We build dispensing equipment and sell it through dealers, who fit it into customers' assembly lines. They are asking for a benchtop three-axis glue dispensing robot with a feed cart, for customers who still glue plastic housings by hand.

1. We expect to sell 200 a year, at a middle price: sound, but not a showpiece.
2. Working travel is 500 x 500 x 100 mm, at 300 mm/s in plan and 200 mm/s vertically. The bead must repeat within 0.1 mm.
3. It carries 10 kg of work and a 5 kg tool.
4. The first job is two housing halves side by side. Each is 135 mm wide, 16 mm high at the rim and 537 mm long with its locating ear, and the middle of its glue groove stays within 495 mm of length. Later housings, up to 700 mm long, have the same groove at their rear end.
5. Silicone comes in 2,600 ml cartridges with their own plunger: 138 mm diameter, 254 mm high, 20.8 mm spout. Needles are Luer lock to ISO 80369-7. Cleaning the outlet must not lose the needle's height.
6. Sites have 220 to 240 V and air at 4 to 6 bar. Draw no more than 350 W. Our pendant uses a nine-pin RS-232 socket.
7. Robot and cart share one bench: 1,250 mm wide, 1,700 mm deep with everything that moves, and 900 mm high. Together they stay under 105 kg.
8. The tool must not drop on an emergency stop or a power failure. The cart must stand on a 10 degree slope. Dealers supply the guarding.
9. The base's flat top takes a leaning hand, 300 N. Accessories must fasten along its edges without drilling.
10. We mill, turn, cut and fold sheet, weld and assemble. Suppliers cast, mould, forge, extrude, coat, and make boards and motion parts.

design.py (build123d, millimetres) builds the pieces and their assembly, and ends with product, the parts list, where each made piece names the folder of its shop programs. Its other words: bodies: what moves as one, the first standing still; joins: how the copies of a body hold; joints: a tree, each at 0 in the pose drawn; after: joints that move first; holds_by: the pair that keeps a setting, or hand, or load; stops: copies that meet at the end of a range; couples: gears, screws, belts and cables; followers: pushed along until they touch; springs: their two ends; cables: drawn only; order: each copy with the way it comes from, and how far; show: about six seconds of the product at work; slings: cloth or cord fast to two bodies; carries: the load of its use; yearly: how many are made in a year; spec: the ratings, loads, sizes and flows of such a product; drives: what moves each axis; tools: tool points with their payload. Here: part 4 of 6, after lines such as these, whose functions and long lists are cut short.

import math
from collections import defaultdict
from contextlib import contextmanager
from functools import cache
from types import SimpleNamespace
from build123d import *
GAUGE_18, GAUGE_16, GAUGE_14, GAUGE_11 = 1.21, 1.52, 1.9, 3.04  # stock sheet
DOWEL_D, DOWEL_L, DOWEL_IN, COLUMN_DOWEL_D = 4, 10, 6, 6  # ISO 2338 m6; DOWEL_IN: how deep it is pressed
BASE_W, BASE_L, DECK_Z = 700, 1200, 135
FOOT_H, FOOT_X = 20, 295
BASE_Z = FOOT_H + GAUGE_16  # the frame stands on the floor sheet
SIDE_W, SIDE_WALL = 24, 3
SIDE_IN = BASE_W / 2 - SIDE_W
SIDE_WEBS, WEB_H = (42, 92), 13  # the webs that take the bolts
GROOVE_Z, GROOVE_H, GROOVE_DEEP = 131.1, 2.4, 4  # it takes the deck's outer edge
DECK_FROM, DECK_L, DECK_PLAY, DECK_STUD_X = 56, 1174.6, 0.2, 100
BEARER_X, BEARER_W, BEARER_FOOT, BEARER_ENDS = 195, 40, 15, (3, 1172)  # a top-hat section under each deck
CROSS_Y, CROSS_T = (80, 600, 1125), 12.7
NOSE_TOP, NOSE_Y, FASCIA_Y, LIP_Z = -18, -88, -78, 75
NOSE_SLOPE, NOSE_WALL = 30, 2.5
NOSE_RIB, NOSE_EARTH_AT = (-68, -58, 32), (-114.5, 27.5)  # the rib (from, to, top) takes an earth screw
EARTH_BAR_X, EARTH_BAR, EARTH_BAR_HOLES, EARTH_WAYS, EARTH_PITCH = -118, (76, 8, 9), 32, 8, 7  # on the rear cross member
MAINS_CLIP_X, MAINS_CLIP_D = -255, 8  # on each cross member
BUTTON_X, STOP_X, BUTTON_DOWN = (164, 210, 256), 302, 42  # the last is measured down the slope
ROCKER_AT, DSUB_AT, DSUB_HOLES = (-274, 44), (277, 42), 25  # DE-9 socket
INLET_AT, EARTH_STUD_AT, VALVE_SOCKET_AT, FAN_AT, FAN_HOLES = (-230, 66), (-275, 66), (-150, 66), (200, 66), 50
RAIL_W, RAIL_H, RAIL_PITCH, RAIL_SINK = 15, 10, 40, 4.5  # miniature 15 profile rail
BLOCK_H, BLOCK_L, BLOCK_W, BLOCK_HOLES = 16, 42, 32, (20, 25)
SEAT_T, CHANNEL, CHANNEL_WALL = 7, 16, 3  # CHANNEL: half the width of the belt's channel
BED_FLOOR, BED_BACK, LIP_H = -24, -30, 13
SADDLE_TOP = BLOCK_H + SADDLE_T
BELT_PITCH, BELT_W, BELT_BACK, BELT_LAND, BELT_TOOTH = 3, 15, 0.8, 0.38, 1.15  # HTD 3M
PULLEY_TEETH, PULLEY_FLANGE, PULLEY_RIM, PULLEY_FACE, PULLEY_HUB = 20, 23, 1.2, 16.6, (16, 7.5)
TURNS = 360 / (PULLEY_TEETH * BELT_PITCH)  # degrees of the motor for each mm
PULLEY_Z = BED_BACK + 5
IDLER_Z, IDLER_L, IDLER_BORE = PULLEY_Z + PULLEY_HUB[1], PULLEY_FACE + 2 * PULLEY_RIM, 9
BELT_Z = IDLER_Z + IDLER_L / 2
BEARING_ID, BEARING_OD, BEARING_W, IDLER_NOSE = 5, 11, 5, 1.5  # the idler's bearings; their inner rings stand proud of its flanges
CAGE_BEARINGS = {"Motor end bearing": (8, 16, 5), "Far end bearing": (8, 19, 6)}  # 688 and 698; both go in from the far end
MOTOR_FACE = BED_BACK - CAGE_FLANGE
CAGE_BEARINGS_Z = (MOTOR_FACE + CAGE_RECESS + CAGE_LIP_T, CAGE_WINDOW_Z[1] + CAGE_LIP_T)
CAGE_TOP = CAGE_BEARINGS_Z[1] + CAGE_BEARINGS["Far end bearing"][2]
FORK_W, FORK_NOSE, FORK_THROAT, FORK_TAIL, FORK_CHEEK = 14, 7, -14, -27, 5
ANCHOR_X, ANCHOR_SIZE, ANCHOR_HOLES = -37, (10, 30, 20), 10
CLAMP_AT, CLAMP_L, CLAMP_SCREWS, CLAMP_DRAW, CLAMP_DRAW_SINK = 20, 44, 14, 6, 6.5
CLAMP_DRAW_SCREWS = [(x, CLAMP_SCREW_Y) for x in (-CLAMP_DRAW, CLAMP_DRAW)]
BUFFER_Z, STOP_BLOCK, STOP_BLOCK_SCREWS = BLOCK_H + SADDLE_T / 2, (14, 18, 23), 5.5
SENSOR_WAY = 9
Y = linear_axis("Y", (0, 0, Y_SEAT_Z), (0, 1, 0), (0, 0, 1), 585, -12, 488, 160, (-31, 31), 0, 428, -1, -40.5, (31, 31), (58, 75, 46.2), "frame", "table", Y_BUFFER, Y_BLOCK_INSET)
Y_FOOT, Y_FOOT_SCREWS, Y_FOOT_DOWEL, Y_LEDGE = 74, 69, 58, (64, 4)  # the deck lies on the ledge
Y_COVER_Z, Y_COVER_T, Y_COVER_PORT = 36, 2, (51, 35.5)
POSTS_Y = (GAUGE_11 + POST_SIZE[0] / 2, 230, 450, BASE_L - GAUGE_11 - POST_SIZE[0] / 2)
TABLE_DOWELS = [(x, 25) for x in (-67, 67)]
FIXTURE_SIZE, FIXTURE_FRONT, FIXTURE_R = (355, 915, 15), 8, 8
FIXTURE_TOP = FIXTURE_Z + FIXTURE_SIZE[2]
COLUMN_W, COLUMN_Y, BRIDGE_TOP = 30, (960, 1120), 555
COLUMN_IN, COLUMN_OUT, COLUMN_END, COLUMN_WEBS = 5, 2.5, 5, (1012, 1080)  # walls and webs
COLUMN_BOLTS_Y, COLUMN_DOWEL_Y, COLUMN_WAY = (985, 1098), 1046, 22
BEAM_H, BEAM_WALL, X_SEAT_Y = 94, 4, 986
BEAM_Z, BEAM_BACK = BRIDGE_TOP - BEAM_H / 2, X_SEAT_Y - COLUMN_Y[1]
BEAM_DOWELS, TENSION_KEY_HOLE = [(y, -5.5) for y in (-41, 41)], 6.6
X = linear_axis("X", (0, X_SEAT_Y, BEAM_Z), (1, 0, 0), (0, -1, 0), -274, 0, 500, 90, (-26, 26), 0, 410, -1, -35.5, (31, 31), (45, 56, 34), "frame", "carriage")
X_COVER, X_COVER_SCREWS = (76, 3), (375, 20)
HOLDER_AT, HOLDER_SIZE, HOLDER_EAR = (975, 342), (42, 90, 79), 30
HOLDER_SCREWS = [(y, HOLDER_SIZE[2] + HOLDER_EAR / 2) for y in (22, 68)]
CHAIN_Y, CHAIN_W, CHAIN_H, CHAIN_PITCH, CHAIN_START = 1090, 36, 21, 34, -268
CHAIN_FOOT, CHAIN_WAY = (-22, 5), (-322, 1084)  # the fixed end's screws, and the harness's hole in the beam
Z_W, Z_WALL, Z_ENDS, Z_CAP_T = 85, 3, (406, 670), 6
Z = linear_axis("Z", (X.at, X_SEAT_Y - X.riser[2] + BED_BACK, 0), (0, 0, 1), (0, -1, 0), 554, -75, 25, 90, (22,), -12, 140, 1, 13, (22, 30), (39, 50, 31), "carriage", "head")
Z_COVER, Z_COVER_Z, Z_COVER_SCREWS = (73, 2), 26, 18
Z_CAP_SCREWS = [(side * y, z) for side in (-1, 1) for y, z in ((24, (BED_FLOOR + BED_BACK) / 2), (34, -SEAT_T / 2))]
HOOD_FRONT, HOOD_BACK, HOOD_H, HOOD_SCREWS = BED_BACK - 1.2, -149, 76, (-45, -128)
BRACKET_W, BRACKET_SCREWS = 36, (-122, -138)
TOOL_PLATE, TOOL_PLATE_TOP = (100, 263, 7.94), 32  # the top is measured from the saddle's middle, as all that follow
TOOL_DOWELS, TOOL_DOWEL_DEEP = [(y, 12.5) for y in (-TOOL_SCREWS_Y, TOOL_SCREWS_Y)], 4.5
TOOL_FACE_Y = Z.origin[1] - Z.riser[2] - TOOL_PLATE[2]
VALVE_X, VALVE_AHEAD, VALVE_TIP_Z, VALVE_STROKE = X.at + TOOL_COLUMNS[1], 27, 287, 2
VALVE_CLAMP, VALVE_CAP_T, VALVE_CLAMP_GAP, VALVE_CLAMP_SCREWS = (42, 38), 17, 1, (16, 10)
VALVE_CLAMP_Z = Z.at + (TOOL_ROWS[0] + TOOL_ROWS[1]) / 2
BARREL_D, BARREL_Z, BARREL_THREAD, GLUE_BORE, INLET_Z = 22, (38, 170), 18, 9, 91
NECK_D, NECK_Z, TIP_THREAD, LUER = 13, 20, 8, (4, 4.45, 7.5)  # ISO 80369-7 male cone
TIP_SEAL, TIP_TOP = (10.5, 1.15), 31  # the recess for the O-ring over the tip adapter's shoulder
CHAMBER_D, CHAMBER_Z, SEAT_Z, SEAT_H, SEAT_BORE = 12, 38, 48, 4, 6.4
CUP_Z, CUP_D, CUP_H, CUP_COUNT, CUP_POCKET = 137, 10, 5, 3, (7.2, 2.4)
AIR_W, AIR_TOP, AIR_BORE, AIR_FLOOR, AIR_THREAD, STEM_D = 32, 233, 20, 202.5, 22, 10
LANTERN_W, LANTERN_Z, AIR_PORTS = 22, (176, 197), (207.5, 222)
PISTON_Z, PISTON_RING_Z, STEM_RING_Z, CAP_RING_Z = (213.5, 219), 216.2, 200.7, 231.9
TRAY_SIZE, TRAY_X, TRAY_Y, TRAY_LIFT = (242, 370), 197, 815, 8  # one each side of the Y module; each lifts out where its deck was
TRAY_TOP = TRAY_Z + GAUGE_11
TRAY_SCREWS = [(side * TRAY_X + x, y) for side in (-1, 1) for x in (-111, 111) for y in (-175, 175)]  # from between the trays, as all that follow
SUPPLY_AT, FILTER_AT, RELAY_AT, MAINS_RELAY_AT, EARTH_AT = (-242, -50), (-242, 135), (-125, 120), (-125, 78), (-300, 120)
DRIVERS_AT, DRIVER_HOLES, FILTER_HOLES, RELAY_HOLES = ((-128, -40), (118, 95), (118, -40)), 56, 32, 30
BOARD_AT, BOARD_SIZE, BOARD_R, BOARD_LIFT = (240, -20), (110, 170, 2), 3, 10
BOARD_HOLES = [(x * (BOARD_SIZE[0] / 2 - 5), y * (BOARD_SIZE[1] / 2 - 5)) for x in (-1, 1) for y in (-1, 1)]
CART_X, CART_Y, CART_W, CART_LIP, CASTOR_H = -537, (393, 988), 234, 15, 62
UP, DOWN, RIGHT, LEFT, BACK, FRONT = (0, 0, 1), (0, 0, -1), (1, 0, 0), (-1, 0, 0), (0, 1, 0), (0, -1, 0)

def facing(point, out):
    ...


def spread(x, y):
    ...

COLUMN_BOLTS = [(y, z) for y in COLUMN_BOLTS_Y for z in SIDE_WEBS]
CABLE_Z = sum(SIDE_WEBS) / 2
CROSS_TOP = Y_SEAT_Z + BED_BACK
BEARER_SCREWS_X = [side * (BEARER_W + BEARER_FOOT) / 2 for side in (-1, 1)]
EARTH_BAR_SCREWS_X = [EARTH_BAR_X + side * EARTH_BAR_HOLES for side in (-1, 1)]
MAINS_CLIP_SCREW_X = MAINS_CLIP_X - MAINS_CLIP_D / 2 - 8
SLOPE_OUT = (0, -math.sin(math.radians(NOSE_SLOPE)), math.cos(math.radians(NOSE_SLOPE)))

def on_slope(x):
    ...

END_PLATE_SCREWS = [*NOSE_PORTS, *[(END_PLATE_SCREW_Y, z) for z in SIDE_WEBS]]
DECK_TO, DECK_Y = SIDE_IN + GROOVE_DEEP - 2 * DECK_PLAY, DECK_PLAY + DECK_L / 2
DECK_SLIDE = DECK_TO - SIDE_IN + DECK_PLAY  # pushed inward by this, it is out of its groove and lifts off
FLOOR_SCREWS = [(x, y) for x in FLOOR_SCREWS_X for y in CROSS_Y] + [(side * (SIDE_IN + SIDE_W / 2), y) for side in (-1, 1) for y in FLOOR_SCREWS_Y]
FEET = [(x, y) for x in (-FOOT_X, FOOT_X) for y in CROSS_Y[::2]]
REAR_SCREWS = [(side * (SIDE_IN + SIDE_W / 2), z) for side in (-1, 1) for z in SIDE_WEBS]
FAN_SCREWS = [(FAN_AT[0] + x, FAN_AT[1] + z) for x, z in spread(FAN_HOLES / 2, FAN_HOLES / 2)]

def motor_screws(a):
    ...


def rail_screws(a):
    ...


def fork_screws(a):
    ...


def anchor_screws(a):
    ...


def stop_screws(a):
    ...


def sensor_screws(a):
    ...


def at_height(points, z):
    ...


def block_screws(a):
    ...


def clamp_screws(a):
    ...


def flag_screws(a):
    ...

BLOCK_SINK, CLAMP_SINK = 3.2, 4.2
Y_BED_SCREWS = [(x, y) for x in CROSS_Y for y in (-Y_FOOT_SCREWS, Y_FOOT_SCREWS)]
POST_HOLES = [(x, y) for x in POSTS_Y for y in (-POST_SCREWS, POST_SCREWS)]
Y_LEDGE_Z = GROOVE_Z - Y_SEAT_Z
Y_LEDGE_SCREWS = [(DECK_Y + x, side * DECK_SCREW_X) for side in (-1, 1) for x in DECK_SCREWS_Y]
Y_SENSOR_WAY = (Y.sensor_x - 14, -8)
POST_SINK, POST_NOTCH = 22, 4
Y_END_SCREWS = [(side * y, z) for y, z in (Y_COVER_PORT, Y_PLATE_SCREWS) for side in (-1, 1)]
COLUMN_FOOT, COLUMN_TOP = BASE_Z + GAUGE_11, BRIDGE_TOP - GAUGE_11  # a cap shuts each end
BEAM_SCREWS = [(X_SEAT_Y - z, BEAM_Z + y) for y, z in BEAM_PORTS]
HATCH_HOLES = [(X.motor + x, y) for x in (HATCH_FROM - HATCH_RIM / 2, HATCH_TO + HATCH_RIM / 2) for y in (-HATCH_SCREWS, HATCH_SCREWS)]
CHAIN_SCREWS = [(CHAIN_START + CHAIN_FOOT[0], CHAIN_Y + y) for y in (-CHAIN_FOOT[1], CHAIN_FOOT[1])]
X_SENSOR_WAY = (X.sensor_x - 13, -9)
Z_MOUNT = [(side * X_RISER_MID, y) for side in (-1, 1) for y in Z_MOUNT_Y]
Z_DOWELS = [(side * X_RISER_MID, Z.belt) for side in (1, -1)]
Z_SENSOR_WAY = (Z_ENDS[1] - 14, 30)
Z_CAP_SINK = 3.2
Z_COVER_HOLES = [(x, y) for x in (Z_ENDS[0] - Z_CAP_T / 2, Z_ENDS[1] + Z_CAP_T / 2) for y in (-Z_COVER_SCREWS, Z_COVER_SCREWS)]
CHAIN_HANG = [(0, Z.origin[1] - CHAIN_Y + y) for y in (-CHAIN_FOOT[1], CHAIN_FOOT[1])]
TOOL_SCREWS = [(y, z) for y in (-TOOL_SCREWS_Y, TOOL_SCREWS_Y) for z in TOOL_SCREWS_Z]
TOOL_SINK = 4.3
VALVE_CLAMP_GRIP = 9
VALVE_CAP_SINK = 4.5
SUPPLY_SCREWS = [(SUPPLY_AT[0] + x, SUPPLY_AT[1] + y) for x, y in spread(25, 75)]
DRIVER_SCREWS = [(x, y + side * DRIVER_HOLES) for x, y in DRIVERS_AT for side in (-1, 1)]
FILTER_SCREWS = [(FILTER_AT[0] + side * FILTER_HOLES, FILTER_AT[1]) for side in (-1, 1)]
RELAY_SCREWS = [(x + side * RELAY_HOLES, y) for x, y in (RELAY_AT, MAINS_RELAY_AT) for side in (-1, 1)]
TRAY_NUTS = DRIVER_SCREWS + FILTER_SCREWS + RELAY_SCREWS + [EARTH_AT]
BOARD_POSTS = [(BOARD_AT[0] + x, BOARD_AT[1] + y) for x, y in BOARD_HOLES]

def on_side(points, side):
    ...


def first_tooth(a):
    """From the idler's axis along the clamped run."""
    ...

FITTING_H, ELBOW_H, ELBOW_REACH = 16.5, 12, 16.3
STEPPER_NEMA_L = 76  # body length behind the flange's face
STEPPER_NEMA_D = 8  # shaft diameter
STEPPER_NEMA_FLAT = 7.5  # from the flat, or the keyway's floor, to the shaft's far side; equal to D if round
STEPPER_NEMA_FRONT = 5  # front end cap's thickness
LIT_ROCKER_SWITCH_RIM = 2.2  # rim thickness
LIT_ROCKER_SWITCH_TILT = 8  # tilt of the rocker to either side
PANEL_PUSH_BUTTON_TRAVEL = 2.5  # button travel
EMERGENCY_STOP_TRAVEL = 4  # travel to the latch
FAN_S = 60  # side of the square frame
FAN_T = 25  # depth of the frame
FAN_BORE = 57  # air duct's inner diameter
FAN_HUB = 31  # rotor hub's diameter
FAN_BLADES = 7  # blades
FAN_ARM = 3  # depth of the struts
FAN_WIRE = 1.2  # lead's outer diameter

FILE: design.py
@cache
def make_fan_rotor():
    low, high = FAN_ARM + 0.4, FAN_T - 0.5
    tall, tip = high - low - 0.8, FAN_BORE / 2 - 0.012 * FAN_S - 0.1
    with BuildPart() as blade:
        for r, lean in ((FAN_HUB / 2 - 0.6, 48), (tip + 2, 28)):
            c, s = math.cos(math.radians(lean)), math.sin(math.radians(lean))
            half = tall / s / 2 * 0.94
            with BuildSketch(Plane((r, 0, (low + high) / 2), (0, c, s), (1, 0, 0))):
                with BuildLine():
                    ThreePointArc((-half, 0), (0, half * 0.14 + 0.5 + FAN_S / 150), (half, 0))
                    ThreePointArc((half, 0), (0, half * 0.14), (-half, 0))
                make_face()
        loft()
        with Locations((0, 0, (low + high) / 2)):
            Cylinder(tip, high - low, mode=Mode.INTERSECT)
    with BuildPart() as rotor:
        with Locations((0, 0, (low + high) / 2)):
            Cylinder(FAN_HUB / 2, high - low)
        fillet(rotor.edges().group_by(Axis.Z)[-1], FAN_HUB * 0.04)
        for k in range(FAN_BLADES):
            add(blade.part.rotate(Axis.Z, 360 / FAN_BLADES * k))
    return rotor.part


@cache
def make_fan_leads():
    start, end = -FAN_HUB / 2 + 0.9, -FAN_S / 2 - 12
    with BuildPart() as leads:
        with Locations(*[Location((x, (start + end) / 2, FAN_WIRE / 2), (90, 0, 0)) for x in (-FAN_WIRE / 2, FAN_WIRE / 2)]):
            Cylinder(FAN_WIRE / 2 - 0.02, start - end)
    return leads.part


RUBBER_FOOT_STUD_D = 30  # diameter at the product
RUBBER_FOOT_STUD_D2 = 25.2  # diameter at the floor
RUBBER_FOOT_STUD_H = 20  # height of the foot, without the stud
RUBBER_FOOT_STUD_STUD = 8  # stud thread: M
RUBBER_FOOT_STUD_L = 20  # stud length
RUBBER_FOOT_STUD_PLATE = 2  # plate thickness


@cache
def make_rubber_foot_stud_stud():
    with BuildPart() as stud:
        with Locations((0, 0, RUBBER_FOOT_STUD_L / 2)):
            Cylinder(RUBBER_FOOT_STUD_STUD / 2, RUBBER_FOOT_STUD_L)
        chamfer(stud.edges().group_by(Axis.Z)[-1], RUBBER_FOOT_STUD_STUD * 0.1)
        with Locations((0, 0, -RUBBER_FOOT_STUD_PLATE / 2)):
            Cylinder(RUBBER_FOOT_STUD_D / 2 - 1, RUBBER_FOOT_STUD_PLATE)
    return stud.part


@cache
def make_rubber_foot_stud_foot():
    with BuildPart() as foot:
        with Locations((0, 0, -RUBBER_FOOT_STUD_H / 2)):
            Cone(RUBBER_FOOT_STUD_D2 / 2, RUBBER_FOOT_STUD_D / 2, RUBBER_FOOT_STUD_H)
        fillet(foot.edges().group_by(Axis.Z)[0], 0.06 * RUBBER_FOOT_STUD_D)
        with Locations((0, 0, -RUBBER_FOOT_STUD_PLATE / 2)):
            Cylinder(RUBBER_FOOT_STUD_D / 2 - 1, RUBBER_FOOT_STUD_PLATE, mode=Mode.SUBTRACT)  # rubber reaches round the plate's edge
    return foot.part


SOLENOID_VALVE_D = 9.728  # that thread, major diameter
SOLENOID_VALVE_DE = 9.728  # thread of the exhausts, G1/8, major diameter
SOLENOID_VALVE_DEEP = 8  # thread depth
SOLENOID_VALVE_BODY = 60  # length of the metal body
SOLENOID_VALVE_TALL = 27  # the body, from port face to port face
SOLENOID_VALVE_W = 18  # thickness
SOLENOID_VALVE_OUTLETS = [-9.5, 9.5]  # outlets A and B along x
SOLENOID_VALVE_SUPPLY = 0  # supply P along x
SOLENOID_VALVE_EXHAUSTS = [-16, 16]  # exhausts R and S along x
SOLENOID_VALVE_PILOT = 12  # length of the pilot block by the coil
SOLENOID_VALVE_COVER = 5  # length of the block at the other end
SOLENOID_VALVE_COIL = 26  # coil, length and height
SOLENOID_VALVE_COILS = [1]  # coils: 1 at +x, -1 at -x
SOLENOID_VALVE_HOLE = 3.3  # mounting hole
SOLENOID_VALVE_HX = 8  # mounting holes, each side of the middle
SOLENOID_VALVE_HY = -9.0  # mounting holes, from the spool's axis towards the outlets; negative towards the supply


@cache
def make_solenoid_valve_body():
    with BuildPart() as body:
        with Locations((0, 0, SOLENOID_VALVE_W / 2)):
            Box(SOLENOID_VALVE_BODY, SOLENOID_VALVE_TALL, SOLENOID_VALVE_W)
        fillet(body.edges().filter_by(Axis.X), 1)
        with Locations((-SOLENOID_VALVE_HX, SOLENOID_VALVE_HY), (SOLENOID_VALVE_HX, SOLENOID_VALVE_HY)):
            Cylinder(SOLENOID_VALVE_HOLE / 2, 3 * SOLENOID_VALVE_W, mode=Mode.SUBTRACT)
        with Locations(*[Location((x, SOLENOID_VALVE_TALL / 2, SOLENOID_VALVE_W / 2), (90, 0, 0)) for x in SOLENOID_VALVE_OUTLETS], Location((SOLENOID_VALVE_SUPPLY, -SOLENOID_VALVE_TALL / 2, SOLENOID_VALVE_W / 2), (90, 0, 0))):
            Cylinder(SOLENOID_VALVE_D / 2, 2 * SOLENOID_VALVE_DEEP, mode=Mode.SUBTRACT)
        with Locations(*[Location((x, -SOLENOID_VALVE_TALL / 2, SOLENOID_VALVE_W / 2), (90, 0, 0)) for x in SOLENOID_VALVE_EXHAUSTS]):
            Cylinder(SOLENOID_VALVE_DE / 2, 2 * SOLENOID_VALVE_DEEP, mode=Mode.SUBTRACT)
    return body.part


@cache
def make_solenoid_valve_ends():
    with BuildPart() as ends:
        for side, long in ((1, SOLENOID_VALVE_PILOT), (-1, SOLENOID_VALVE_COVER)):
            with Locations((side * (SOLENOID_VALVE_BODY + long) / 2, 0, SOLENOID_VALVE_W / 2)):
                Box(long, SOLENOID_VALVE_TALL - 1, SOLENOID_VALVE_W - 0.6)
        fillet(ends.edges().filter_by(Axis.X), 1)
        for side in SOLENOID_VALVE_COILS:  # the button that switches the valve by hand
            with Locations(Location((side * (SOLENOID_VALVE_BODY + SOLENOID_VALVE_PILOT) / 2, SOLENOID_VALVE_TALL / 2 - 0.5, SOLENOID_VALVE_W / 2), (90, 0, 0))):
                Cylinder(3.2, 4, mode=Mode.SUBTRACT)
                Cylinder(2.5, 4)
    return ends.part


@cache
def make_solenoid_valve_coil():
    with BuildPart() as coil:
        for side in SOLENOID_VALVE_COILS:
            x, top = side * (SOLENOID_VALVE_BODY / 2 + SOLENOID_VALVE_PILOT), SOLENOID_VALVE_TALL / 2 - 1
            with Locations((x + side * (SOLENOID_VALVE_COIL / 2 + 0.1), top - SOLENOID_VALVE_COIL / 2, SOLENOID_VALVE_W / 2)):
                Box(SOLENOID_VALVE_COIL - 0.2, SOLENOID_VALVE_COIL, SOLENOID_VALVE_W - 0.4)
            with Locations((x + side * (SOLENOID_VALVE_COIL / 2 + 0.5), top + 13, SOLENOID_VALVE_W / 2)):
                Box(SOLENOID_VALVE_COIL - 1, 26, SOLENOID_VALVE_W - 2)  # the plug
            with Locations(Location((x + side * (SOLENOID_VALVE_COIL + 2), top + 15, SOLENOID_VALVE_W / 2), (0, 90, 0))):
                Cylinder(0.36 * SOLENOID_VALVE_W, 12)  # its cable gland
                Cylinder(3.5, 13, mode=Mode.SUBTRACT)
            with Locations(Location((x + side * (SOLENOID_VALVE_COIL + 1.5), top - SOLENOID_VALVE_COIL / 2, SOLENOID_VALVE_W / 2), (0, 90, 0))):
                Cylinder(0.34 * SOLENOID_VALVE_W, 5)  # the nut that holds the coil
            with Locations((x + side * SOLENOID_VALVE_COIL / 2, top + 26, SOLENOID_VALVE_W / 2)):
                with Locations(Rotation(90, 0, 0)):
                    Cylinder(2.5, 3, mode=Mode.SUBTRACT)  # the plug's screw, sunk
        chamfer(coil.edges().filter_by(Axis.Y), 0.8)
    return coil.part


HEXAGON_STANDOFF_MALE_M = 3  # both threads, major diameter
HEXAGON_STANDOFF_MALE_PITCH = 0.5  # thread pitch
HEXAGON_STANDOFF_MALE_L = 10  # length of the hexagon, the height that it gives
HEXAGON_STANDOFF_MALE_STUD = 6  # stud length
HEXAGON_STANDOFF_MALE_AF = 5.5  # width across flats
HEXAGON_STANDOFF_MALE_DEPTH = 6  # female thread depth


@cache
def make_hexagon_standoff_male_standoff():
    up, down = (Align.CENTER, Align.CENTER, Align.MIN), (Align.CENTER, Align.CENTER, Align.MAX)
    with BuildPart() as standoff:
        Cylinder(0.59 * HEXAGON_STANDOFF_MALE_AF, HEXAGON_STANDOFF_MALE_L, align=up)
        chamfer(standoff.edges().filter_by(GeomType.CIRCLE), 0.08 * HEXAGON_STANDOFF_MALE_AF)  # turned ends, which cut the hexagon's corners
        with BuildSketch():
            RegularPolygon(HEXAGON_STANDOFF_MALE_AF / 2, 6, major_radius=False, rotation=30)
        extrude(amount=HEXAGON_STANDOFF_MALE_L, mode=Mode.INTERSECT)
        with Locations((0, 0, HEXAGON_STANDOFF_MALE_L)):
            Cylinder(HEXAGON_STANDOFF_MALE_M / 2, HEXAGON_STANDOFF_MALE_DEPTH, align=down, mode=Mode.SUBTRACT)  # female thread, at its major diameter
        Cylinder(HEXAGON_STANDOFF_MALE_M / 2 - 0.65 * HEXAGON_STANDOFF_MALE_PITCH, 1.5 * HEXAGON_STANDOFF_MALE_PITCH, align=down)  # undercut
        with Locations((0, 0, -1.5 * HEXAGON_STANDOFF_MALE_PITCH)):
            Cylinder(HEXAGON_STANDOFF_MALE_M / 2, HEXAGON_STANDOFF_MALE_STUD - 1.5 * HEXAGON_STANDOFF_MALE_PITCH, align=down)  # stud
        chamfer(standoff.edges().group_by(Axis.Z)[0], 0.6 * HEXAGON_STANDOFF_MALE_PITCH)
    return standoff.part


RIVET_NUT_D = 4  # thread
RIVET_NUT_BODY = 5.9  # body diameter
RIVET_NUT_HEAD = 6.9  # head diameter
RIVET_NUT_HT = 0.5  # head thickness
RIVET_NUT_L = 10.5  # whole length before setting
RIVET_NUT_TL = 4.5  # threaded length, at the far end
RIVET_NUT_NECK = 4.7  # bore of the thin-walled neck


@cache
def make_rivet_nut_nut():
    with BuildPart() as nut:
        Cylinder(RIVET_NUT_HEAD / 2, RIVET_NUT_HT, align=(Align.CENTER, Align.CENTER, Align.MIN))
        Cylinder(RIVET_NUT_BODY / 2, RIVET_NUT_L - RIVET_NUT_HT, align=(Align.CENTER, Align.CENTER, Align.MAX))
        chamfer(nut.faces().sort_by(Axis.Z)[0].edges(), 0.4)
        with Locations((0, 0, (RIVET_NUT_HT - RIVET_NUT_L) / 2 - 0.3)):
            with PolarLocations(RIVET_NUT_BODY / 2, 24):  # straight knurl
                Box(0.3, 0.06 * RIVET_NUT_BODY, RIVET_NUT_L - RIVET_NUT_HT - 0.6, mode=Mode.SUBTRACT)
        Cylinder(RIVET_NUT_D / 2, 3 * RIVET_NUT_L, mode=Mode.SUBTRACT)
        with Locations((0, 0, RIVET_NUT_HT - RIVET_NUT_L + RIVET_NUT_TL)):  # the neck that folds
            Cylinder(RIVET_NUT_NECK / 2, RIVET_NUT_L, align=(Align.CENTER, Align.CENTER, Align.MIN), mode=Mode.SUBTRACT)
    return nut.part


P_CLIP_NYLON_D = 4  # diameter of the cable or bundle that it holds
P_CLIP_NYLON_W = 10  # width of the band
P_CLIP_NYLON_T = 1.2  # thickness of the band
P_CLIP_NYLON_BEND = 1  # inner radius of the upper leg's bend
P_CLIP_NYLON_HOLE = 4.4  # screw hole
P_CLIP_NYLON_HX = 10.0  # from the cable's axis to the screw
P_CLIP_NYLON_END = 15.0  # from the cable's axis to the legs' end


@cache
def make_p_clip_nylon_band(d=P_CLIP_NYLON_D):
    screw, end = [x + (d - P_CLIP_NYLON_D) / 2 for x in (P_CLIP_NYLON_HX, P_CLIP_NYLON_END)]
    r, b = d / 2 + P_CLIP_NYLON_T / 2, P_CLIP_NYLON_BEND + P_CLIP_NYLON_T / 2  # to the middle of the band: the loop, the upper leg's bend
    zl, zu = r + P_CLIP_NYLON_T / 2, 1.5 * P_CLIP_NYLON_T + 0.2
    fall = math.asin((zl - zu - b) / (r + b))
    xb = (r + b) * math.cos(fall)
    deg = math.degrees(fall)
    with BuildPart() as band:
        with BuildLine(Plane.XZ) as path:
            Line((end, P_CLIP_NYLON_T / 2), (0, P_CLIP_NYLON_T / 2))
            CenterArc((0, zl), r, -90, -270 - deg)
            CenterArc((xb, zu + b), b, 180 - deg, 90 + deg)
            Line((xb, zu), (end, zu))
        with BuildSketch(Plane(origin=(end, 0, P_CLIP_NYLON_T / 2), x_dir=(0, 1, 0), z_dir=(-1, 0, 0))):
            Rectangle(P_CLIP_NYLON_W, P_CLIP_NYLON_T)
        sweep(path=path.line)
        with Locations((screw, 0)):
            Cylinder(P_CLIP_NYLON_HOLE / 2, 10, mode=Mode.SUBTRACT)
        fillet(band.edges().filter_by(Axis.Z).group_by(Axis.X)[-1], 0.4 * P_CLIP_NYLON_W)  # the legs' rounded ends
    return band.part


STEM_CASTOR_D = 42  # wheel diameter
STEM_CASTOR_W = 20  # tread width
STEM_CASTOR_H = CASTOR_H  # height from the floor to the head's top
STEM_CASTOR_OFF = 18  # axle's distance from the swivel axis
STEM_CASTOR_HEAD = 40  # swivel head diameter
STEM_CASTOR_CUP = 4  # height of the head's fixed cup
STEM_CASTOR_T = 2  # sheet thickness of the fork
STEM_CASTOR_KING = 12  # diameter of the king pin
STEM_CASTOR_STEM = 8  # stem diameter, 0 for a bolt hole
STEM_CASTOR_STEML = 15  # stem length above the head, 0 for a bolt hole
STEM_CASTOR_PITCH = 1.25  # thread pitch, 0 for a plain stem or a bolt hole
STEM_CASTOR_HOLE = 0  # bolt hole through the head, 0 for a stem
STEM_CASTOR_HUB = 24  # room between the fork's legs, the hub's length
STEM_CASTOR_AXLE = 6  # axle diameter
STEM_CASTOR_REACH = 50  # farthest reach behind the swivel axis: the wheel or the pedal


@cache
def make_stem_castor_head():
    down = (Align.CENTER, Align.CENTER, Align.MAX)
    with BuildPart() as head:
        Cylinder(STEM_CASTOR_HEAD / 2, STEM_CASTOR_CUP, align=down)
        fillet(head.edges().sort_by(Axis.Z)[-1], STEM_CASTOR_CUP * 0.5)
        Cylinder(STEM_CASTOR_KING / 2, STEM_CASTOR_CUP + STEM_CASTOR_T + 2.4, align=down)
        with Locations((0, 0, -STEM_CASTOR_CUP - STEM_CASTOR_T - 0.4)):
            Cylinder(STEM_CASTOR_KING / 2 + 2.5, 2, align=down)  # the king pin's riveted end, under the fork
        if STEM_CASTOR_HOLE:
            Cylinder(STEM_CASTOR_HOLE / 2, 3 * STEM_CASTOR_H, mode=Mode.SUBTRACT)
        else:
            Cylinder(STEM_CASTOR_STEM / 2, STEM_CASTOR_STEML, align=(Align.CENTER, Align.CENTER, Align.MIN))
            chamfer(head.edges().sort_by(Axis.Z)[-1], 1)
            if not STEM_CASTOR_PITCH:  # groove of the spring ring
                with Locations((0, 0, STEM_CASTOR_STEML * 0.7)):
                    Torus(STEM_CASTOR_STEM / 2 + 0.4, 1, mode=Mode.SUBTRACT)
    return head.part


@cache
def make_stem_castor_fork(brake=False):
    top = -STEM_CASTOR_CUP - 0.2
    axle = STEM_CASTOR_D / 2 - STEM_CASTOR_H
    with BuildPart() as fork:
        with BuildSketch(Plane.XY.offset(top)):
            Circle(STEM_CASTOR_HEAD / 2)
            Rectangle(STEM_CASTOR_HEAD * 0.7, STEM_CASTOR_HUB + 2 * STEM_CASTOR_T)
        extrude(amount=-STEM_CASTOR_T)
        for s in (-1, 1):  # the legs trail back to the axle
            with BuildSketch(Plane.XZ.offset(s * (STEM_CASTOR_HUB + STEM_CASTOR_T) / 2)):
                with Locations((0, top - STEM_CASTOR_T / 2)):
                    Rectangle(STEM_CASTOR_HEAD * 0.7, STEM_CASTOR_T)
                with Locations((STEM_CASTOR_OFF, axle)):
                    Circle(STEM_CASTOR_AXLE * 1.3)
                make_hull()
            extrude(amount=STEM_CASTOR_T / 2, both=True)
        if brake:
            with BuildSketch(Plane.XZ):
                with Locations((STEM_CASTOR_OFF, axle)):
                    Circle(STEM_CASTOR_D / 2 + 4.5)
                    Circle(STEM_CASTOR_D / 2 + 2, mode=Mode.SUBTRACT)
                    with Locations((0, STEM_CASTOR_D / 2)):
                        Rectangle(STEM_CASTOR_D * 0.54, STEM_CASTOR_D * 0.3, mode=Mode.INTERSECT)
                with Locations((STEM_CASTOR_REACH, axle + STEM_CASTOR_D * 0.42 + 1.5)):
                    Rectangle(STEM_CASTOR_REACH - STEM_CASTOR_OFF - STEM_CASTOR_D * 0.25, 3, align=(Align.MAX, Align.MIN))
            extrude(amount=STEM_CASTOR_HUB / 2, both=True)
        with Locations(Location((STEM_CASTOR_OFF, 0, axle), (90, 0, 0))):
            Cylinder(STEM_CASTOR_AXLE / 2, STEM_CASTOR_HUB + 2 * STEM_CASTOR_T)
            Cylinder(STEM_CASTOR_AXLE * 0.85, STEM_CASTOR_HUB + 2 * STEM_CASTOR_T + STEM_CASTOR_AXLE * 0.8)  # axle heads
            Cylinder(STEM_CASTOR_AXLE * 0.85, STEM_CASTOR_HUB, mode=Mode.SUBTRACT)
            Cylinder(STEM_CASTOR_AXLE / 2, STEM_CASTOR_HUB)
        Cylinder(STEM_CASTOR_KING / 2 + 0.1, 2 * (STEM_CASTOR_CUP + STEM_CASTOR_T + 0.2), mode=Mode.SUBTRACT)
    return fork.part


@cache
def make_stem_castor_wheel():
    with BuildPart() as wheel:
        with Locations(Location((STEM_CASTOR_OFF, 0, STEM_CASTOR_D / 2 - STEM_CASTOR_H), (90, 0, 0))):
            Cylinder(STEM_CASTOR_D / 2, STEM_CASTOR_W)
            fillet(wheel.edges().filter_by(GeomType.CIRCLE), STEM_CASTOR_W * 0.2)
            Cylinder(STEM_CASTOR_D * 0.37, STEM_CASTOR_W, mode=Mode.SUBTRACT)
            Cylinder(STEM_CASTOR_D * 0.37, STEM_CASTOR_W * 0.5)  # the wheel's web, set in from the tread
            Cylinder(STEM_CASTOR_AXLE * 1.15, STEM_CASTOR_HUB - 0.4)
            Cylinder(STEM_CASTOR_AXLE / 2 + 0.1, STEM_CASTOR_HUB, mode=Mode.SUBTRACT)
    return wheel.part


# ======== Where each copy lies, on which body, and in which order it goes in
PLACES, BODIES, JOINS, CONTROLS, OPEN = defaultdict(list), defaultdict(list, frame=[]), [], [], [[]]
HERE = Location()
CAP, BUTTON, FLUSH, GRUB = "Cap screw", "Button screw", "Countersunk screw", "Set screw"


def way_in(frame, way):
    return [round(v, 4) for v in (frame * Pos(way)).position - frame.position]


def spot(frame, *point):
    return [round(v, 2) for v in (frame * Pos(*point)).position]


def seat(point, out, along):
    return Plane(point, x_dir=along, z_dir=out).location


def put(name, places, body="frame"):
    places = places if isinstance(places, list) else [places]
    copies = [f"{name}-{len(PLACES[name]) + k + 1}" for k in range(len(places))]
    PLACES[name] += places
    BODIES[body] += copies
    return copies


def step(copies, frame, way, travel):
    OPEN[-1].append({"put": copies, "from": way_in(frame, way), "travel": travel})
    return copies


def fit(name, frame, places, way, travel, body="frame"):
    """Copies at places in frame, which come from way."""
    return step(put(name, [frame * p for p in (places if isinstance(places, list) else [places])], body), frame, way, travel)


def fit_unit(names, frame, way, travel, body="frame"):
    return step([c for name in names for c in put(name, frame, body)], frame, way, travel)


def led(copies, frame, *moves):
    """Copies that come in by several straight moves, listed from their place outward."""
    OPEN[-1].append({"put": copies, "path": [way_in(frame, move) for move in moves]})
    return copies


def control(fixed, moving, frame, kind, way, travel, on="frame", height=0):
    """A bought switch or hand valve, whose moving part has a joint of its own."""
    name = moving.lower()
    parts = put(fixed, frame, on) + put(moving, frame, name)
    CONTROLS.append({"name": name, "type": kind, "on": on, "moves": name, "at": spot(frame, 0, 0, height), "axis": way_in(frame, way), "range": [0, travel], "holds_by": parts})
    return parts


def lay(name, places, how, body="frame"):
    copies = put(name, places, body)
    OPEN[-1].append({"put": copies, "in_place": how})
    return copies


def screws(kind, d, length, frame, points, out, body="frame"):
    return fit(f"{kind} M{d}x{length}", frame, [facing(p, out) for p in points], out, length + 35, body)


def lock_nuts(d, frame, points, out, travel=30):
    return fit(f"Lock nut M{d}", frame, [facing(p, out) for p in points], out, travel)


def join(how, first, *others):
    JOINS.extend([first, other, how] for other in others)


def dowels(host, frame, points, out, body="frame"):
    join("press", host, *fit("Dowel", frame, [facing(p, out) * Pos(0, 0, -DOWEL_IN) for p in points], out, 20, body))


@contextmanager
def aside(name, frame, way, travel):
    """A group that is built on the bench and then goes in as one."""
    OPEN.append([])
    yield
    steps = OPEN.pop()
    OPEN[-1] += [{"group": name, "steps": steps}, {"put": ["@" + name], "from": way_in(frame, way), "travel": travel}]


def build_drive(a):
    """All its screws go in with thread lock. The first rail is pushed against its shoulder, and the second is set from it by a gauge block.
    The belt is set to 90 N a strand, so that neither strand goes slack at the rated 99 N. The cage's two bearings (1.25 and 2.2 kN) take that pull;
    the motor's screws are tightened with the shaft already in them, and its own bearings carry only the rotor."""
    f, on, rotor, wheel = a.frame, a.on, f"{a.name} rotor", f"{a.name} idler"
    fit(f"{a.name} rail", f, [Pos(a.rail_mid, y) for y in a.rails], UP, 40, on)
    screws(CAP, 3, 12, f, at_height(rail_screws(a), RAIL_H - RAIL_SINK), UP, on)
    a.idler_at = at = f * Pos(a.idler, a.belt)
    with aside(f"{a.name} tensioner", f, UP, 60):
        fork, = fit("Idler fork", at, HERE, UP, 40, on)
        parts = put("Idler", at * Pos(0, 0, IDLER_Z) * Rot(0, 0, -first_tooth(a) % BELT_PITCH * TURNS), wheel) + put("Idler spacer", at * Pos(0, 0, IDLER_Z + BEARING_W), on)
        for z, out in ((IDLER_Z + BEARING_W, DOWN), (IDLER_Z + IDLER_L - BEARING_W, UP)):
            parts += put("Idler bearing outer ring", at * facing((0, 0, z), out), wheel) + put("Idler bearing inner ring", at * facing((0, 0, z), out), on)
        a.wheel = step(parts, f, RIGHT, 30)[0]
        join("press", fork, *fit("Idler pin", at, Pos(0, 0, BED_FLOOR), UP, 40, on))
    screws(CAP, 4, 10, f, at_height(fork_screws(a), BED_FLOOR + FORK_CHEEK), UP, on)
    with aside(f"{a.name} anchor", f, UP, 60):
        fit("Tension anchor", at, Pos(ANCHOR_X, 0), UP, 40, on)
    screws(CAP, 4, 25, f, at_height(anchor_screws(a), BED_FLOOR + ANCHOR_SIZE[2]), UP, on)
    fit(f"{CAP} M4x25", at, facing((ANCHOR_X - ANCHOR_SIZE[0] / 2, 0, BELT_Z), LEFT), LEFT, 27, on)
    at = f * Pos(a.motor, a.belt)
    a.motor_at = at * Pos(0, 0, MOTOR_FACE)
    a.case = a.motor_at * Rot(0, 0, 0 if a is Y else -90)
    turned = at * Rot(0, 0, ((a.motor - a.idler - first_tooth(a)) % BELT_PITCH + 4 * BELT_PITCH) * TURNS)  # its set screws face the cage's openings
    with aside(f"{a.name} motor", f, DOWN, 160):
        cage, = fit("Pulley cage", at, HERE, UP, 50, on)
        for name, z in zip(CAGE_BEARINGS, CAGE_BEARINGS_Z):
            rings = step(put(f"{name} outer ring", at * Pos(0, 0, z), on) + put(f"{name} inner ring", at * Pos(0, 0, z), rotor), f, UP, CAGE_TOP - z + 10)
            join("press", cage, rings[0])
        hub = turned * Pos(0, 0, PULLEY_Z)
        a.pulley, = step(put("Pulley", hub, rotor), f, LEFT, 45)
        name = "Z motor" if a is Z else "Motor"
        parts = [c for part in ("stator", "caps", "leads", "plug") for c in put(f"{name} {part}", a.case, on)] + put(f"{name} shaft", turned * Pos(0, 0, MOTOR_FACE), rotor)
        a.stator, a.shaft = parts[0], parts[-1]
        step(parts + (put("Z motor brake", a.case * Pos(0, 0, -STEPPER_NEMA_L), on) if a is Z else []), f, DOWN, 50)
        for out, r in ((BACK, STEPPER_NEMA_FLAT - STEPPER_NEMA_D / 2), (RIGHT, STEPPER_NEMA_D / 2)):
            screws(GRUB, 4, 4, hub, [Vector(out) * (r + 4) + Vector(0, 0, PULLEY_HUB[1] / 2)], out, rotor)
    screws(CAP, 4, 16, f, at_height(motor_screws(a), MOTOR_FACE - STEPPER_NEMA_FRONT), DOWN, on)
    at = f * Pos(a.at + CLAMP_AT, a.belt)
    a.clamp_plate, = fit("Clamp plate", at, HERE, UP, 40, a.moves)
    a.loop, = lay(f"{a.name} belt", f * Pos(a.idler, a.belt, BELT_Z - BELT_W / 2), "threaded", on)
    a.clamp, = fit("Belt clamp", at, HERE, UP, 40, a.moves)
    screws(CAP, 3, 30, at, at_height(CLAMP_DRAW_SCREWS, BLOCK_H - CLAMP_DRAW_SINK), UP, a.moves)
    for side in (-a.home, a.home):
        fit(f"{a.name} guide block", f, [Pos(a.at + x, y) for x, y in a.blocks if x * side > 0], (a.home, 0, 0), a.saddle + 160, a.moves)
    for point, end in zip(a.stops, ("low", "high")):
        at = f * Pos(point) * Rot(0, 0, 180 * (end == "high"))
        with aside(f"{a.name} {end} stop", f, UP, 40):
            fit("Stop block", at, HERE, UP, 40, on)
            fit("Y buffer" if a is Y else "Buffer", at, facing((STOP_BLOCK[0] / 2, 0, BUFFER_Z), RIGHT), RIGHT, 15, on)
    screws(BUTTON, 3, 30, f, at_height(stop_screws(a), STOP_BLOCK[2]), UP, on)
    fit("Home sensor", f, Pos(a.sensor_x, a.sensor) * Rot(0, 0, 90 + 90 * a.home), UP, 40, on)
    screws(CAP, 3, 8, f, at_height(sensor_screws(a), 2), UP, on)


def build_saddle(a, pins):
    """It is pushed against the first rail's blocks by its shoulder."""
    at, turn = a.frame * Pos(a.at, 0), Rot(0, 0, 90 + 90 * a.home)
    with aside(f"{a.name} saddle", at, UP, 50):
        dowels(*fit(f"{a.name} saddle", at, HERE, UP, 40, a.moves), at, at_height(pins, a.riser[2]), UP, a.moves)
        fit("Home flag", at, Pos(a.home * a.saddle / 2, a.sensor) * turn, (a.home, 0, 0), 20, a.moves)
        screws(BUTTON, 3, 6, at, [(x + a.home * GAUGE_18, y, z) for x, y, z in flag_screws(a)], (a.home, 0, 0), a.moves)
    screws(CAP, 3, 8, at, at_height(block_screws(a), SADDLE_TOP - BLOCK_SINK), UP, a.moves)
    screws(CAP, 4, 12, at, at_height(clamp_screws(a), SADDLE_TOP - CLAMP_SINK), UP, a.moves)


ROCKER = seat((ROCKER_AT[0], FASCIA_Y, ROCKER_AT[1]), FRONT, LEFT)
INLET, VALVE_SOCKET = [seat((x, BASE_L + GAUGE_16, z), BACK, LEFT) for x, z in (INLET_AT, VALVE_SOCKET_AT)]
FAN, EARTH_STUD = [seat((x, BASE_L, z), FRONT, DOWN) for x, z in (FAN_AT, EARTH_STUD_AT)]


def bush(d, wall, host, frame, point, out, body="frame"):
    join("snap", host + "-1", *fit(f"Bush {d} x {wall}", frame, facing(point, out), out, 40, body))


def earth_screw(at, length):
    """The washer's teeth bite through the finish."""
    for name, z in (("Toothed washer", 0), ("Earth terminal", 0.5)):
        fit(name, at, Pos(0, 0, z), UP, 20)
    screws(BUTTON, 4, length, at, [(0, 0, 1.3)], UP)


def earth_nut(at):
    for name, z in (("Toothed washer", 0), ("Earth terminal", 0.5), ("Toothed washer", 1.3), ("Nut M4", 1.8)):
        fit(name, at, Pos(0, 0, z), UP, 20)


EARTH_RAIL = Pos(EARTH_BAR_X, CROSS_Y[2], CROSS_TOP + 0.5)
NOSE_EARTH = seat((NOSE_EARTH_AT[0], NOSE_RIB[1], NOSE_EARTH_AT[1]), BACK, UP)

def build_base():
    """The frame is bolted up in a jig that holds the Y bed's dowels square to the columns'."""
    members = fit("Cross member", HERE, [Pos(0, y) for y in CROSS_Y], UP, 100)
    for member, y in zip(members[::2], CROSS_Y[::2]):
        dowels(member, HERE, [(Y_FOOT_DOWEL, y, CROSS_TOP)], UP)
    for name, side in (("Left side", -1), ("Right side", 1)):
        member, = fit(name, HERE, Pos(side * SIDE_IN, 0), (side, 0, 0), 40)
        screws(CAP, 6, 30, HERE, [(side * (BASE_W / 2 - 7), y, z) for y in CROSS_Y for z in SIDE_WEBS], (side, 0, 0))
        join("press", member, *fit("Column dowel", HERE, [facing((side * (BASE_W / 2 - 11), COLUMN_DOWEL_Y, z), (side, 0, 0)) for z in SIDE_WEBS], (side, 0, 0), 30))
    bush(COLUMN_WAY, SIDE_WALL, "Left side", HERE, (-SIDE_IN, COLUMN_DOWEL_Y, CABLE_Z), RIGHT)
    fit("Toothed washer", HERE, [Pos(x, CROSS_Y[2], CROSS_TOP) for x in EARTH_BAR_SCREWS_X], UP, 40)
    fit("Earth bar", EARTH_RAIL, HERE, UP, 40)
    screws(CAP, 4, 16, EARTH_RAIL, [(x, 0, EARTH_BAR[2]) for x in (-EARTH_BAR_HOLES, EARTH_BAR_HOLES)], UP)
    fit("Mains clip", HERE, [Location((MAINS_CLIP_X, y, CROSS_TOP), (0, 0, 180)) for y in CROSS_Y], UP, 40)
    screws(BUTTON, 4, 10, HERE, [(MAINS_CLIP_SCREW_X, y, CROSS_TOP + 2 * P_CLIP_NYLON_T + 0.2) for y in CROSS_Y], UP)
    with aside("Y module", HERE, UP, 130):
        fit("Y bed", Y.frame, HERE, UP, 40)
        bush(SENSOR_WAY, BED_FLOOR - BED_BACK, "Y bed", Y.frame, (*Y_SENSOR_WAY, BED_FLOOR), UP)
        build_drive(Y)
        fit("Cover post", Y.frame, [Pos(x, 0) for x in POSTS_Y], UP, 50)
        screws(CAP, 4, 20, Y.frame, at_height(POST_HOLES, Y_COVER_Z - POST_SINK), UP)
    screws(CAP, 5, 16, Y.frame, at_height(Y_BED_SCREWS, BED_FLOOR), UP)
    build_saddle(Y, [(y, x) for x, y in TABLE_DOWELS])
    fit("Y cover", Y.frame, HERE, UP, 40)
    for x, face, out in ((0, 0, LEFT), (BASE_L - GAUGE_11, BASE_L, RIGHT)):
        fit("Y end plate", Y.frame, Pos(x, 0), out, 30)
        screws(BUTTON, 3, 10, Y.frame, [(face, y, z) for y, z in Y_END_SCREWS], out)
    with aside("control panel", HERE, FRONT, 60):
        nose, = fit("Front profile", HERE, HERE, FRONT, 40)
        thicker = Pos(0, 0, 2 - NOSE_WALL)
        for x, name in zip(BUTTON_X, ("Start button", "Reset button", "Glue button")):
            at = seat(on_slope(x), SLOPE_OUT, RIGHT)
            step(control("Button body", name, at, "slide", DOWN, PANEL_PUSH_BUTTON_TRAVEL), at, UP, 50)
            fit("Button nut", at, thicker, DOWN, 40)
        at = seat(on_slope(STOP_X), SLOPE_OUT, RIGHT)
        step(control("Stop button body", "Stop button head", at, "slide", DOWN, EMERGENCY_STOP_TRAVEL), at, UP, 30)
        fit("Stop button nut", at, thicker, DOWN, 20)
        fit("Stop button contacts", at, HERE, DOWN, 10)
        join("snap", nose, step(control("Mains switch", "Mains switch rocker", ROCKER, "hinge", BACK, 2 * LIT_ROCKER_SWITCH_TILT, height=LIT_ROCKER_SWITCH_RIM / 2), ROCKER, UP, 40)[0])
        at = seat((DSUB_AT[0], FASCIA_Y, DSUB_AT[1]), FRONT, RIGHT)
        fit_unit(["Pendant socket", "Pendant socket insert"], at, UP, 20)
        fit("Jack screw", at, [Pos(x, 0, 1) for x in (-DSUB_HOLES / 2, DSUB_HOLES / 2)], UP, 20)
        lock_nuts(3, at, [(x, 0, -NOSE_WALL) for x in (-DSUB_HOLES / 2, DSUB_HOLES / 2)], DOWN)
        earth_screw(NOSE_EARTH, 6)
    for side in (-1, 1):
        fit("End plate", HERE, Pos(side * (BASE_W + GAUGE_11) / 2 - GAUGE_11 / 2, 0), (side, 0, 0), 30)
        screws(BUTTON, 4, 10, HERE, [(side * (BASE_W / 2 + GAUGE_11), y, z) for y, z in END_PLATE_SCREWS], (side, 0, 0))
    rear = BASE_L + GAUGE_16
    with aside("rear panel", HERE, BACK, 70):
        sheet, = fit("Rear panel", HERE, Pos(0, BASE_L), BACK, 40)
        join("snap", sheet, *fit("Mains inlet", INLET, HERE, UP, 45))
        fit("Valve socket", VALVE_SOCKET, HERE, UP, 25)
        fit("Valve socket nut", VALVE_SOCKET, Pos(0, 0, -GAUGE_16 - 2.5), DOWN, 25)
        fit_unit(["Fan frame", "Fan rotor", "Fan leads"], FAN, UP, 40)
        fit("Fan screw", HERE, [facing((x, rear, z), BACK) for x, z in FAN_SCREWS], BACK, 30)
        screws(BUTTON, 4, 10, EARTH_STUD, [(0, 0, -GAUGE_16)], DOWN)  # the first washer's teeth bite through the paint
        earth_nut(EARTH_STUD)
    screws(BUTTON, 4, 10, HERE, [(x, rear, z) for x, z in REAR_SCREWS], BACK)


TRAY = Pos(0, TRAY_Y, TRAY_TOP)
SUPPLY = TRAY * Pos(SUPPLY_AT) * Rot(0, 0, 90)
BOARD = TRAY * Pos(*BOARD_AT, BOARD_LIFT)


def build_tray(name, side):
    tray, = fit(name, TRAY, Pos(0, 0, -GAUGE_11), UP, 20)
    join("press", tray, *fit("Clinch nut M4", TRAY, [facing((*p, -GAUGE_11), DOWN) for p in on_side(TRAY_NUTS, side)], DOWN, 10))
    fit("Stepper driver", TRAY, [Pos(p) for p in on_side(DRIVERS_AT, side)], UP, 50)
    screws(CAP, 4, 8, TRAY, at_height(on_side(DRIVER_SCREWS, side), 3), UP)


def build_electrics():
    with aside("floor", HERE, DOWN, 80):
        floor, = fit("Floor", HERE, Pos(0, 0, FOOT_H), DOWN, 20)
        join("press", floor, *fit("Tray standoff", TRAY, [Pos(x, y, FOOT_H - TRAY_TOP) for x, y in TRAY_SCREWS], DOWN, 20))
        with aside("power tray", HERE, UP, 40):
            build_tray("Power tray", -1)
            fit_unit(["Power supply", "Power supply terminal cover"], SUPPLY, UP, 40)
            screws(BUTTON, 4, 6, TRAY, at_height(SUPPLY_SCREWS, -GAUGE_11), DOWN)
            step(put("Mains filter", TRAY * Pos(FILTER_AT)) + put("Mains filter terminals", [TRAY * Pos(FILTER_AT) * Rot(0, 0, turn) for turn in (0, 180)]), TRAY, UP, 50)
            fit("Stop relay", TRAY, Pos(RELAY_AT), UP, 50)
            fit("Mains relay", TRAY, Pos(MAINS_RELAY_AT), UP, 50)
            fit("Toothed washer", TRAY, [Pos(p) for p in at_height(FILTER_SCREWS, 2)], UP, 40)
            screws(CAP, 4, 8, TRAY, at_height(FILTER_SCREWS, 2.5) + at_height(RELAY_SCREWS, 2), UP)
            earth_screw(TRAY * Pos(EARTH_AT), 8)
        with aside("control tray", HERE, UP, 40):
            build_tray("Control tray", 1)
            fit("Board post", TRAY, [Pos(p) for p in BOARD_POSTS], UP, 30)
            fit("Controller board", BOARD, HERE, UP, 40)
            screws(BUTTON, 3, 6, BOARD, at_height(BOARD_HOLES, BOARD_SIZE[2]), UP)
        screws(CAP, 4, 8, TRAY, at_height(TRAY_SCREWS, 0), UP)
    screws(BUTTON, 4, 8, HERE, at_height(FLOOR_SCREWS, FOOT_H), DOWN)
    for x, y in FEET:
        fit_unit(["Foot stud", "Foot"], Pos(x, y, FOOT_H), DOWN, 30)
    fit("Deck bearer", HERE, [Pos(x, 0) for x in (-BEARER_X, BEARER_X)], UP, 40)
    screws(CAP, 4, 8, HERE, [(middle + x, y, CROSS_TOP + GAUGE_18) for middle in (-BEARER_X, BEARER_X) for x in BEARER_SCREWS_X for y in CROSS_Y], UP)


DECKS = [Location((0, DECK_Y, GROOVE_Z), (0, 0, turn)) for turn in (0, 180)]


def build_decks():
    """They go on last, when all is wired, and come off upward for service."""
    for name, at in zip(("right deck", "left deck"), DECKS):
        with aside(name, at, UP, 40):
            deck, = fit("Deck", at, HERE, UP, 20)
            join("press", deck, *fit("Stud M4x10", at, facing((DECK_STUD_X, 0, GAUGE_14), DOWN), UP, 20))
            earth_nut(at * facing((DECK_STUD_X, 0, 0), DOWN))
        OPEN[-1].pop()
        led(["@" + name], at, (-DECK_SLIDE, 0, 0), (0, 0, DECK_Z + 0.5 - GROOVE_Z), (23.5, 0, 0), (0, 0, 120))
        OPEN[-1][-1]["path"].append([0, -BASE_L - 100, 0])
    screws(BUTTON, 3, 6, Y.frame, at_height(Y_LEDGE_SCREWS, Y_LEDGE_Z + GAUGE_14), UP)


HOLDER = Pos(BASE_W / 2 + COLUMN_W, *HOLDER_AT)


def rivet_nuts(host, frame, points, out):
    join("crimp", host, *fit("Rivet nut M4", frame, [facing(p, out) for p in points], out, 20))


def build_bridge():
    def column(name, side):
        out, inner = (side, 0, 0), side * (BASE_W / 2 + COLUMN_IN)
        middle = side * (BASE_W + COLUMN_W) / 2
        with aside(name.lower(), HERE, out, 40):
            post, = fit(name, HERE, Pos(side * BASE_W / 2, 0), out, 40)
            fit("Column cap", HERE, seat((middle + COLUMN_W / 2, sum(COLUMN_Y) / 2, COLUMN_FOOT), DOWN, LEFT), DOWN, 20)
            screws(FLUSH, 3, 10, HERE, [(middle, y, BASE_Z) for y in COLUMN_WEBS], DOWN)
            if side < 0:
                for z in (CABLE_Z, BEAM_Z):
                    bush(COLUMN_WAY, COLUMN_IN, name, HERE, (-BASE_W / 2, COLUMN_DOWEL_Y, z), RIGHT)
            else:
                rivet_nuts(post, HOLDER, [(-RIVET_NUT_HT, y, z) for y, z in HOLDER_SCREWS], RIGHT)
        screws(CAP, 8, 25, HERE, [(inner, y, z) for y, z in COLUMN_BOLTS], out)

    column("Left column", -1)
    with aside("X module", HERE, RIGHT, 130):
        beam, = fit("Beam", X.frame, HERE, UP, 40)
        for side in (-1, 1):
            dowels(beam, X.frame, [(side * BASE_W / 2, y, z) for y, z in BEAM_DOWELS], (side, 0, 0))
        bush(SENSOR_WAY, BED_FLOOR - BED_BACK, "Beam", X.frame, (*X_SENSOR_WAY, BED_FLOOR), UP)
        bush(COLUMN_WAY, BEAM_WALL, "Beam", HERE, (*CHAIN_WAY, BRIDGE_TOP), UP)
        build_drive(X)
        build_saddle(X, [(-y, x) for x, y in Z_DOWELS])
        fit("Motor hatch", X.frame, Pos(X.motor, 0, BEAM_BACK), DOWN, 20)
        screws(BUTTON, 3, 6, X.frame, at_height(HATCH_HOLES, BEAM_BACK - GAUGE_16), DOWN)
    column("Right column", 1)
    for side in (-1, 1):
        screws(CAP, 6, 20, HERE, [(side * (BASE_W / 2 + COLUMN_IN), y, z) for y, z in BEAM_SCREWS], (side, 0, 0))
        middle = side * (BASE_W + COLUMN_W) / 2
        fit("Column cap", HERE, Pos(middle - COLUMN_W / 2, sum(COLUMN_Y) / 2, COLUMN_TOP), UP, 20)
        screws(FLUSH, 3, 10, HERE, [(middle, y, BRIDGE_TOP) for y in COLUMN_WEBS], UP)
    at = X.frame * Pos(0, 0, X_SEAT_Y - COLUMN_Y[0])
    fit("X cover", at, HERE, UP, 30)
    screws(BUTTON, 3, 8, at, at_height(spread(*X_COVER_SCREWS), X_COVER[1]), UP)
    fit("Pendant holder", HOLDER, HERE, RIGHT, 30)
    screws(BUTTON, 4, 12, HOLDER, [(GAUGE_16, y, z) for y, z in HOLDER_SCREWS], RIGHT)


Z_TOP_PLATE = Z.frame * seat((Z_ENDS[1], 0, 0), RIGHT, BACK)


def build_z():
    on = Z.on
    fit("Z body", Z.frame, HERE, UP, 40, on)
    for z, wall, out in ((BED_BACK, BED_FLOOR - BED_BACK, DOWN), (0, SEAT_T, UP)):
        bush(SENSOR_WAY, wall, "Z body", Z.frame, (*Z_SENSOR_WAY, z), out, on)
    screws(CAP, 4, 16, Z.frame, [(BEAM_Z + x, y, BED_FLOOR) for x, y in Z_MOUNT], UP, on)
    build_drive(Z)
    build_saddle(Z, [(z, y) for y, z in TOOL_DOWELS])
    for name, at in (("Z bottom cap", Z.frame * seat((Z_ENDS[0], 0, 0), LEFT, FRONT)), ("Z top plate", Z_TOP_PLATE)):
        fit(name, at, HERE, UP, 30, on)
        screws(CAP, 3, 8, at, at_height(Z_CAP_SCREWS, Z_CAP_T - Z_CAP_SINK), UP, on)
    fit("Z cover", Z.frame, Pos(0, 0, Z_COVER_Z), UP, 30, on)
    screws(BUTTON, 3, 8, Z.frame, at_height(Z_COVER_HOLES, Z_COVER_Z + Z_COVER[1]), UP, on)
    for name, side in (("Motor hood", -1), ("Hood side", 1)):
        fit(name, Z_TOP_PLATE, HERE, (side, 0, 0), 100, on)
        screws(BUTTON, 3, 8, Z_TOP_PLATE, [(side * Z_W / 2, y, Z_CAP_T / 2) for y in HOOD_SCREWS], (side, 0, 0), on)
    step(put("Cable chain", Pos(0, CHAIN_Y)) + put("Chain end", Pos(0, CHAIN_Y), on), HERE, BACK, 60)
    screws(BUTTON, 4, 8, HERE, at_height(CHAIN_SCREWS, BRIDGE_TOP + 2.5), UP)
    fit("Chain bracket", Z_TOP_PLATE, Pos(0, 0, Z_CAP_T), UP, 20, on)
    screws(BUTTON, 4, 8, Z_TOP_PLATE, at_height([(0, y) for y in BRACKET_SCREWS] + CHAIN_HANG, Z_CAP_T + GAUGE_11), UP, on)


VALVE = Pos(VALVE_X, TOOL_FACE_Y - VALVE_AHEAD, VALVE_TIP_Z)
AIR_ELBOWS = [VALVE * seat((-AIR_W / 2, 0, z), LEFT, (0, -0.94, -0.34)) for z in AIR_PORTS]


def build_head():
    at = seat((X.at, TOOL_FACE_Y + TOOL_PLATE[2], Z.at), FRONT, RIGHT)
    fit("Tool plate", at, HERE, UP, 30, "head")
    screws(CAP, 4, 12, at, at_height(TOOL_SCREWS, TOOL_PLATE[2] - TOOL_SINK), UP, "head")
    clamp = VALVE * Pos(0, 0, VALVE_CLAMP_Z - VALVE_TIP_Z)
    fit("Valve clamp", clamp, HERE, FRONT, 30, "head")
    screws(CAP, 4, 16, clamp, [(0, VALVE_AHEAD - VALVE_CLAMP_GRIP, z) for z in (-VALVE_CLAMP_SCREWS[1], VALVE_CLAMP_SCREWS[1])], FRONT, "head")
    with aside("valve", HERE, FRONT, 60):  # the pin's and the air body's threads go together with thread lock, the glue elbow's with a sealant that also locks it
        fit("Valve barrel", VALVE, HERE, UP, 30, "head")
        for k in range(CUP_COUNT):
            fit("Seal cup", VALVE, Pos(0, 0, CUP_Z + k * CUP_H), UP, 50, "head")
            fit("Pin O-ring", VALVE, Pos(0, 0, CUP_Z + (k + 1) * CUP_H - CUP_POCKET[1] / 2), UP, 50, "head")
        fit("Packing nut", VALVE, HERE, UP, 40, "head")
        fit("Air body", VALVE, HERE, UP, 30, "head")
        fit("Valve seat", VALVE, Pos(0, 0, SEAT_Z), DOWN, 20, "head")
        with aside("pin", HERE, DOWN, 160):
            fit("Valve pin", VALVE, HERE, UP, 20, "pin")
            fit("Pin head", VALVE, HERE, DOWN, 20, "pin")
        fit("Valve spring", VALVE, Pos(0, 0, AIR_FLOOR), UP, 40, "head")
        with aside("piston", HERE, UP, 60):
            fit("Piston", VALVE, HERE, UP, 20, "pin")
            lay("Piston O-ring", VALVE * Pos(0, 0, PISTON_RING_Z), "opened", "pin")
            lay("Stem O-ring", VALVE * Pos(0, 0, STEM_RING_Z), "opened", "pin")
        fit("Outlet cap", VALVE, HERE, DOWN, 40, "head")
        fit("Tip O-ring", VALVE, Pos(0, 0, NECK_Z + TIP_SEAL[1] / 2), DOWN, 20, "head")
        with aside("tip", HERE, DOWN, 20):
            join("press", *fit("Tip adapter", VALVE, HERE, DOWN, 20, "head"), *fit("Luer lock ring", VALVE, HERE, DOWN, 15, "head"))
        with aside("air cap", HERE, UP, 20):
            fit("Air cap", VALVE, HERE, UP, 20, "head")
            lay("Cap O-ring", VALVE * Pos(0, 0, CAP_RING_Z), "opened", "head")
        for at in AIR_ELBOWS:
            step(put("Air elbow", at, "head") + put("Air elbow collar", at * facing((ELBOW_REACH, 0, ELBOW_H), RIGHT), "head"), at, UP, 20)
        fit("Glue elbow", VALVE, Pos(0, 0, INLET_Z), RIGHT, 20, "head")
    join("clamp", "Valve barrel-1", *fit("Valve clamp cap", clamp, HERE, FRONT, 30, "head"))
    screws(CAP, 4, 20, clamp, [(x, VALVE_CAP_SINK - VALVE_CAP_T, z) for x, z in spread(*VALVE_CLAMP_SCREWS)], FRONT, "head")


FIXTURE = Pos(0, FIXTURE_FRONT, FIXTURE_TOP)
MAINS_PLUG, MAINS_CONNECTOR = FIXTURE * Pos(50, 174), FIXTURE * Pos(14, 118) * Rot(0, 0, 168)


def in_slots(points, z, length):
    fit("Washer M5", FIXTURE, [Pos(x, y, z) for x, y in points], UP, 30, "table")
    screws(CAP, 5, length, FIXTURE, at_height(points, z + 1), UP, "table")
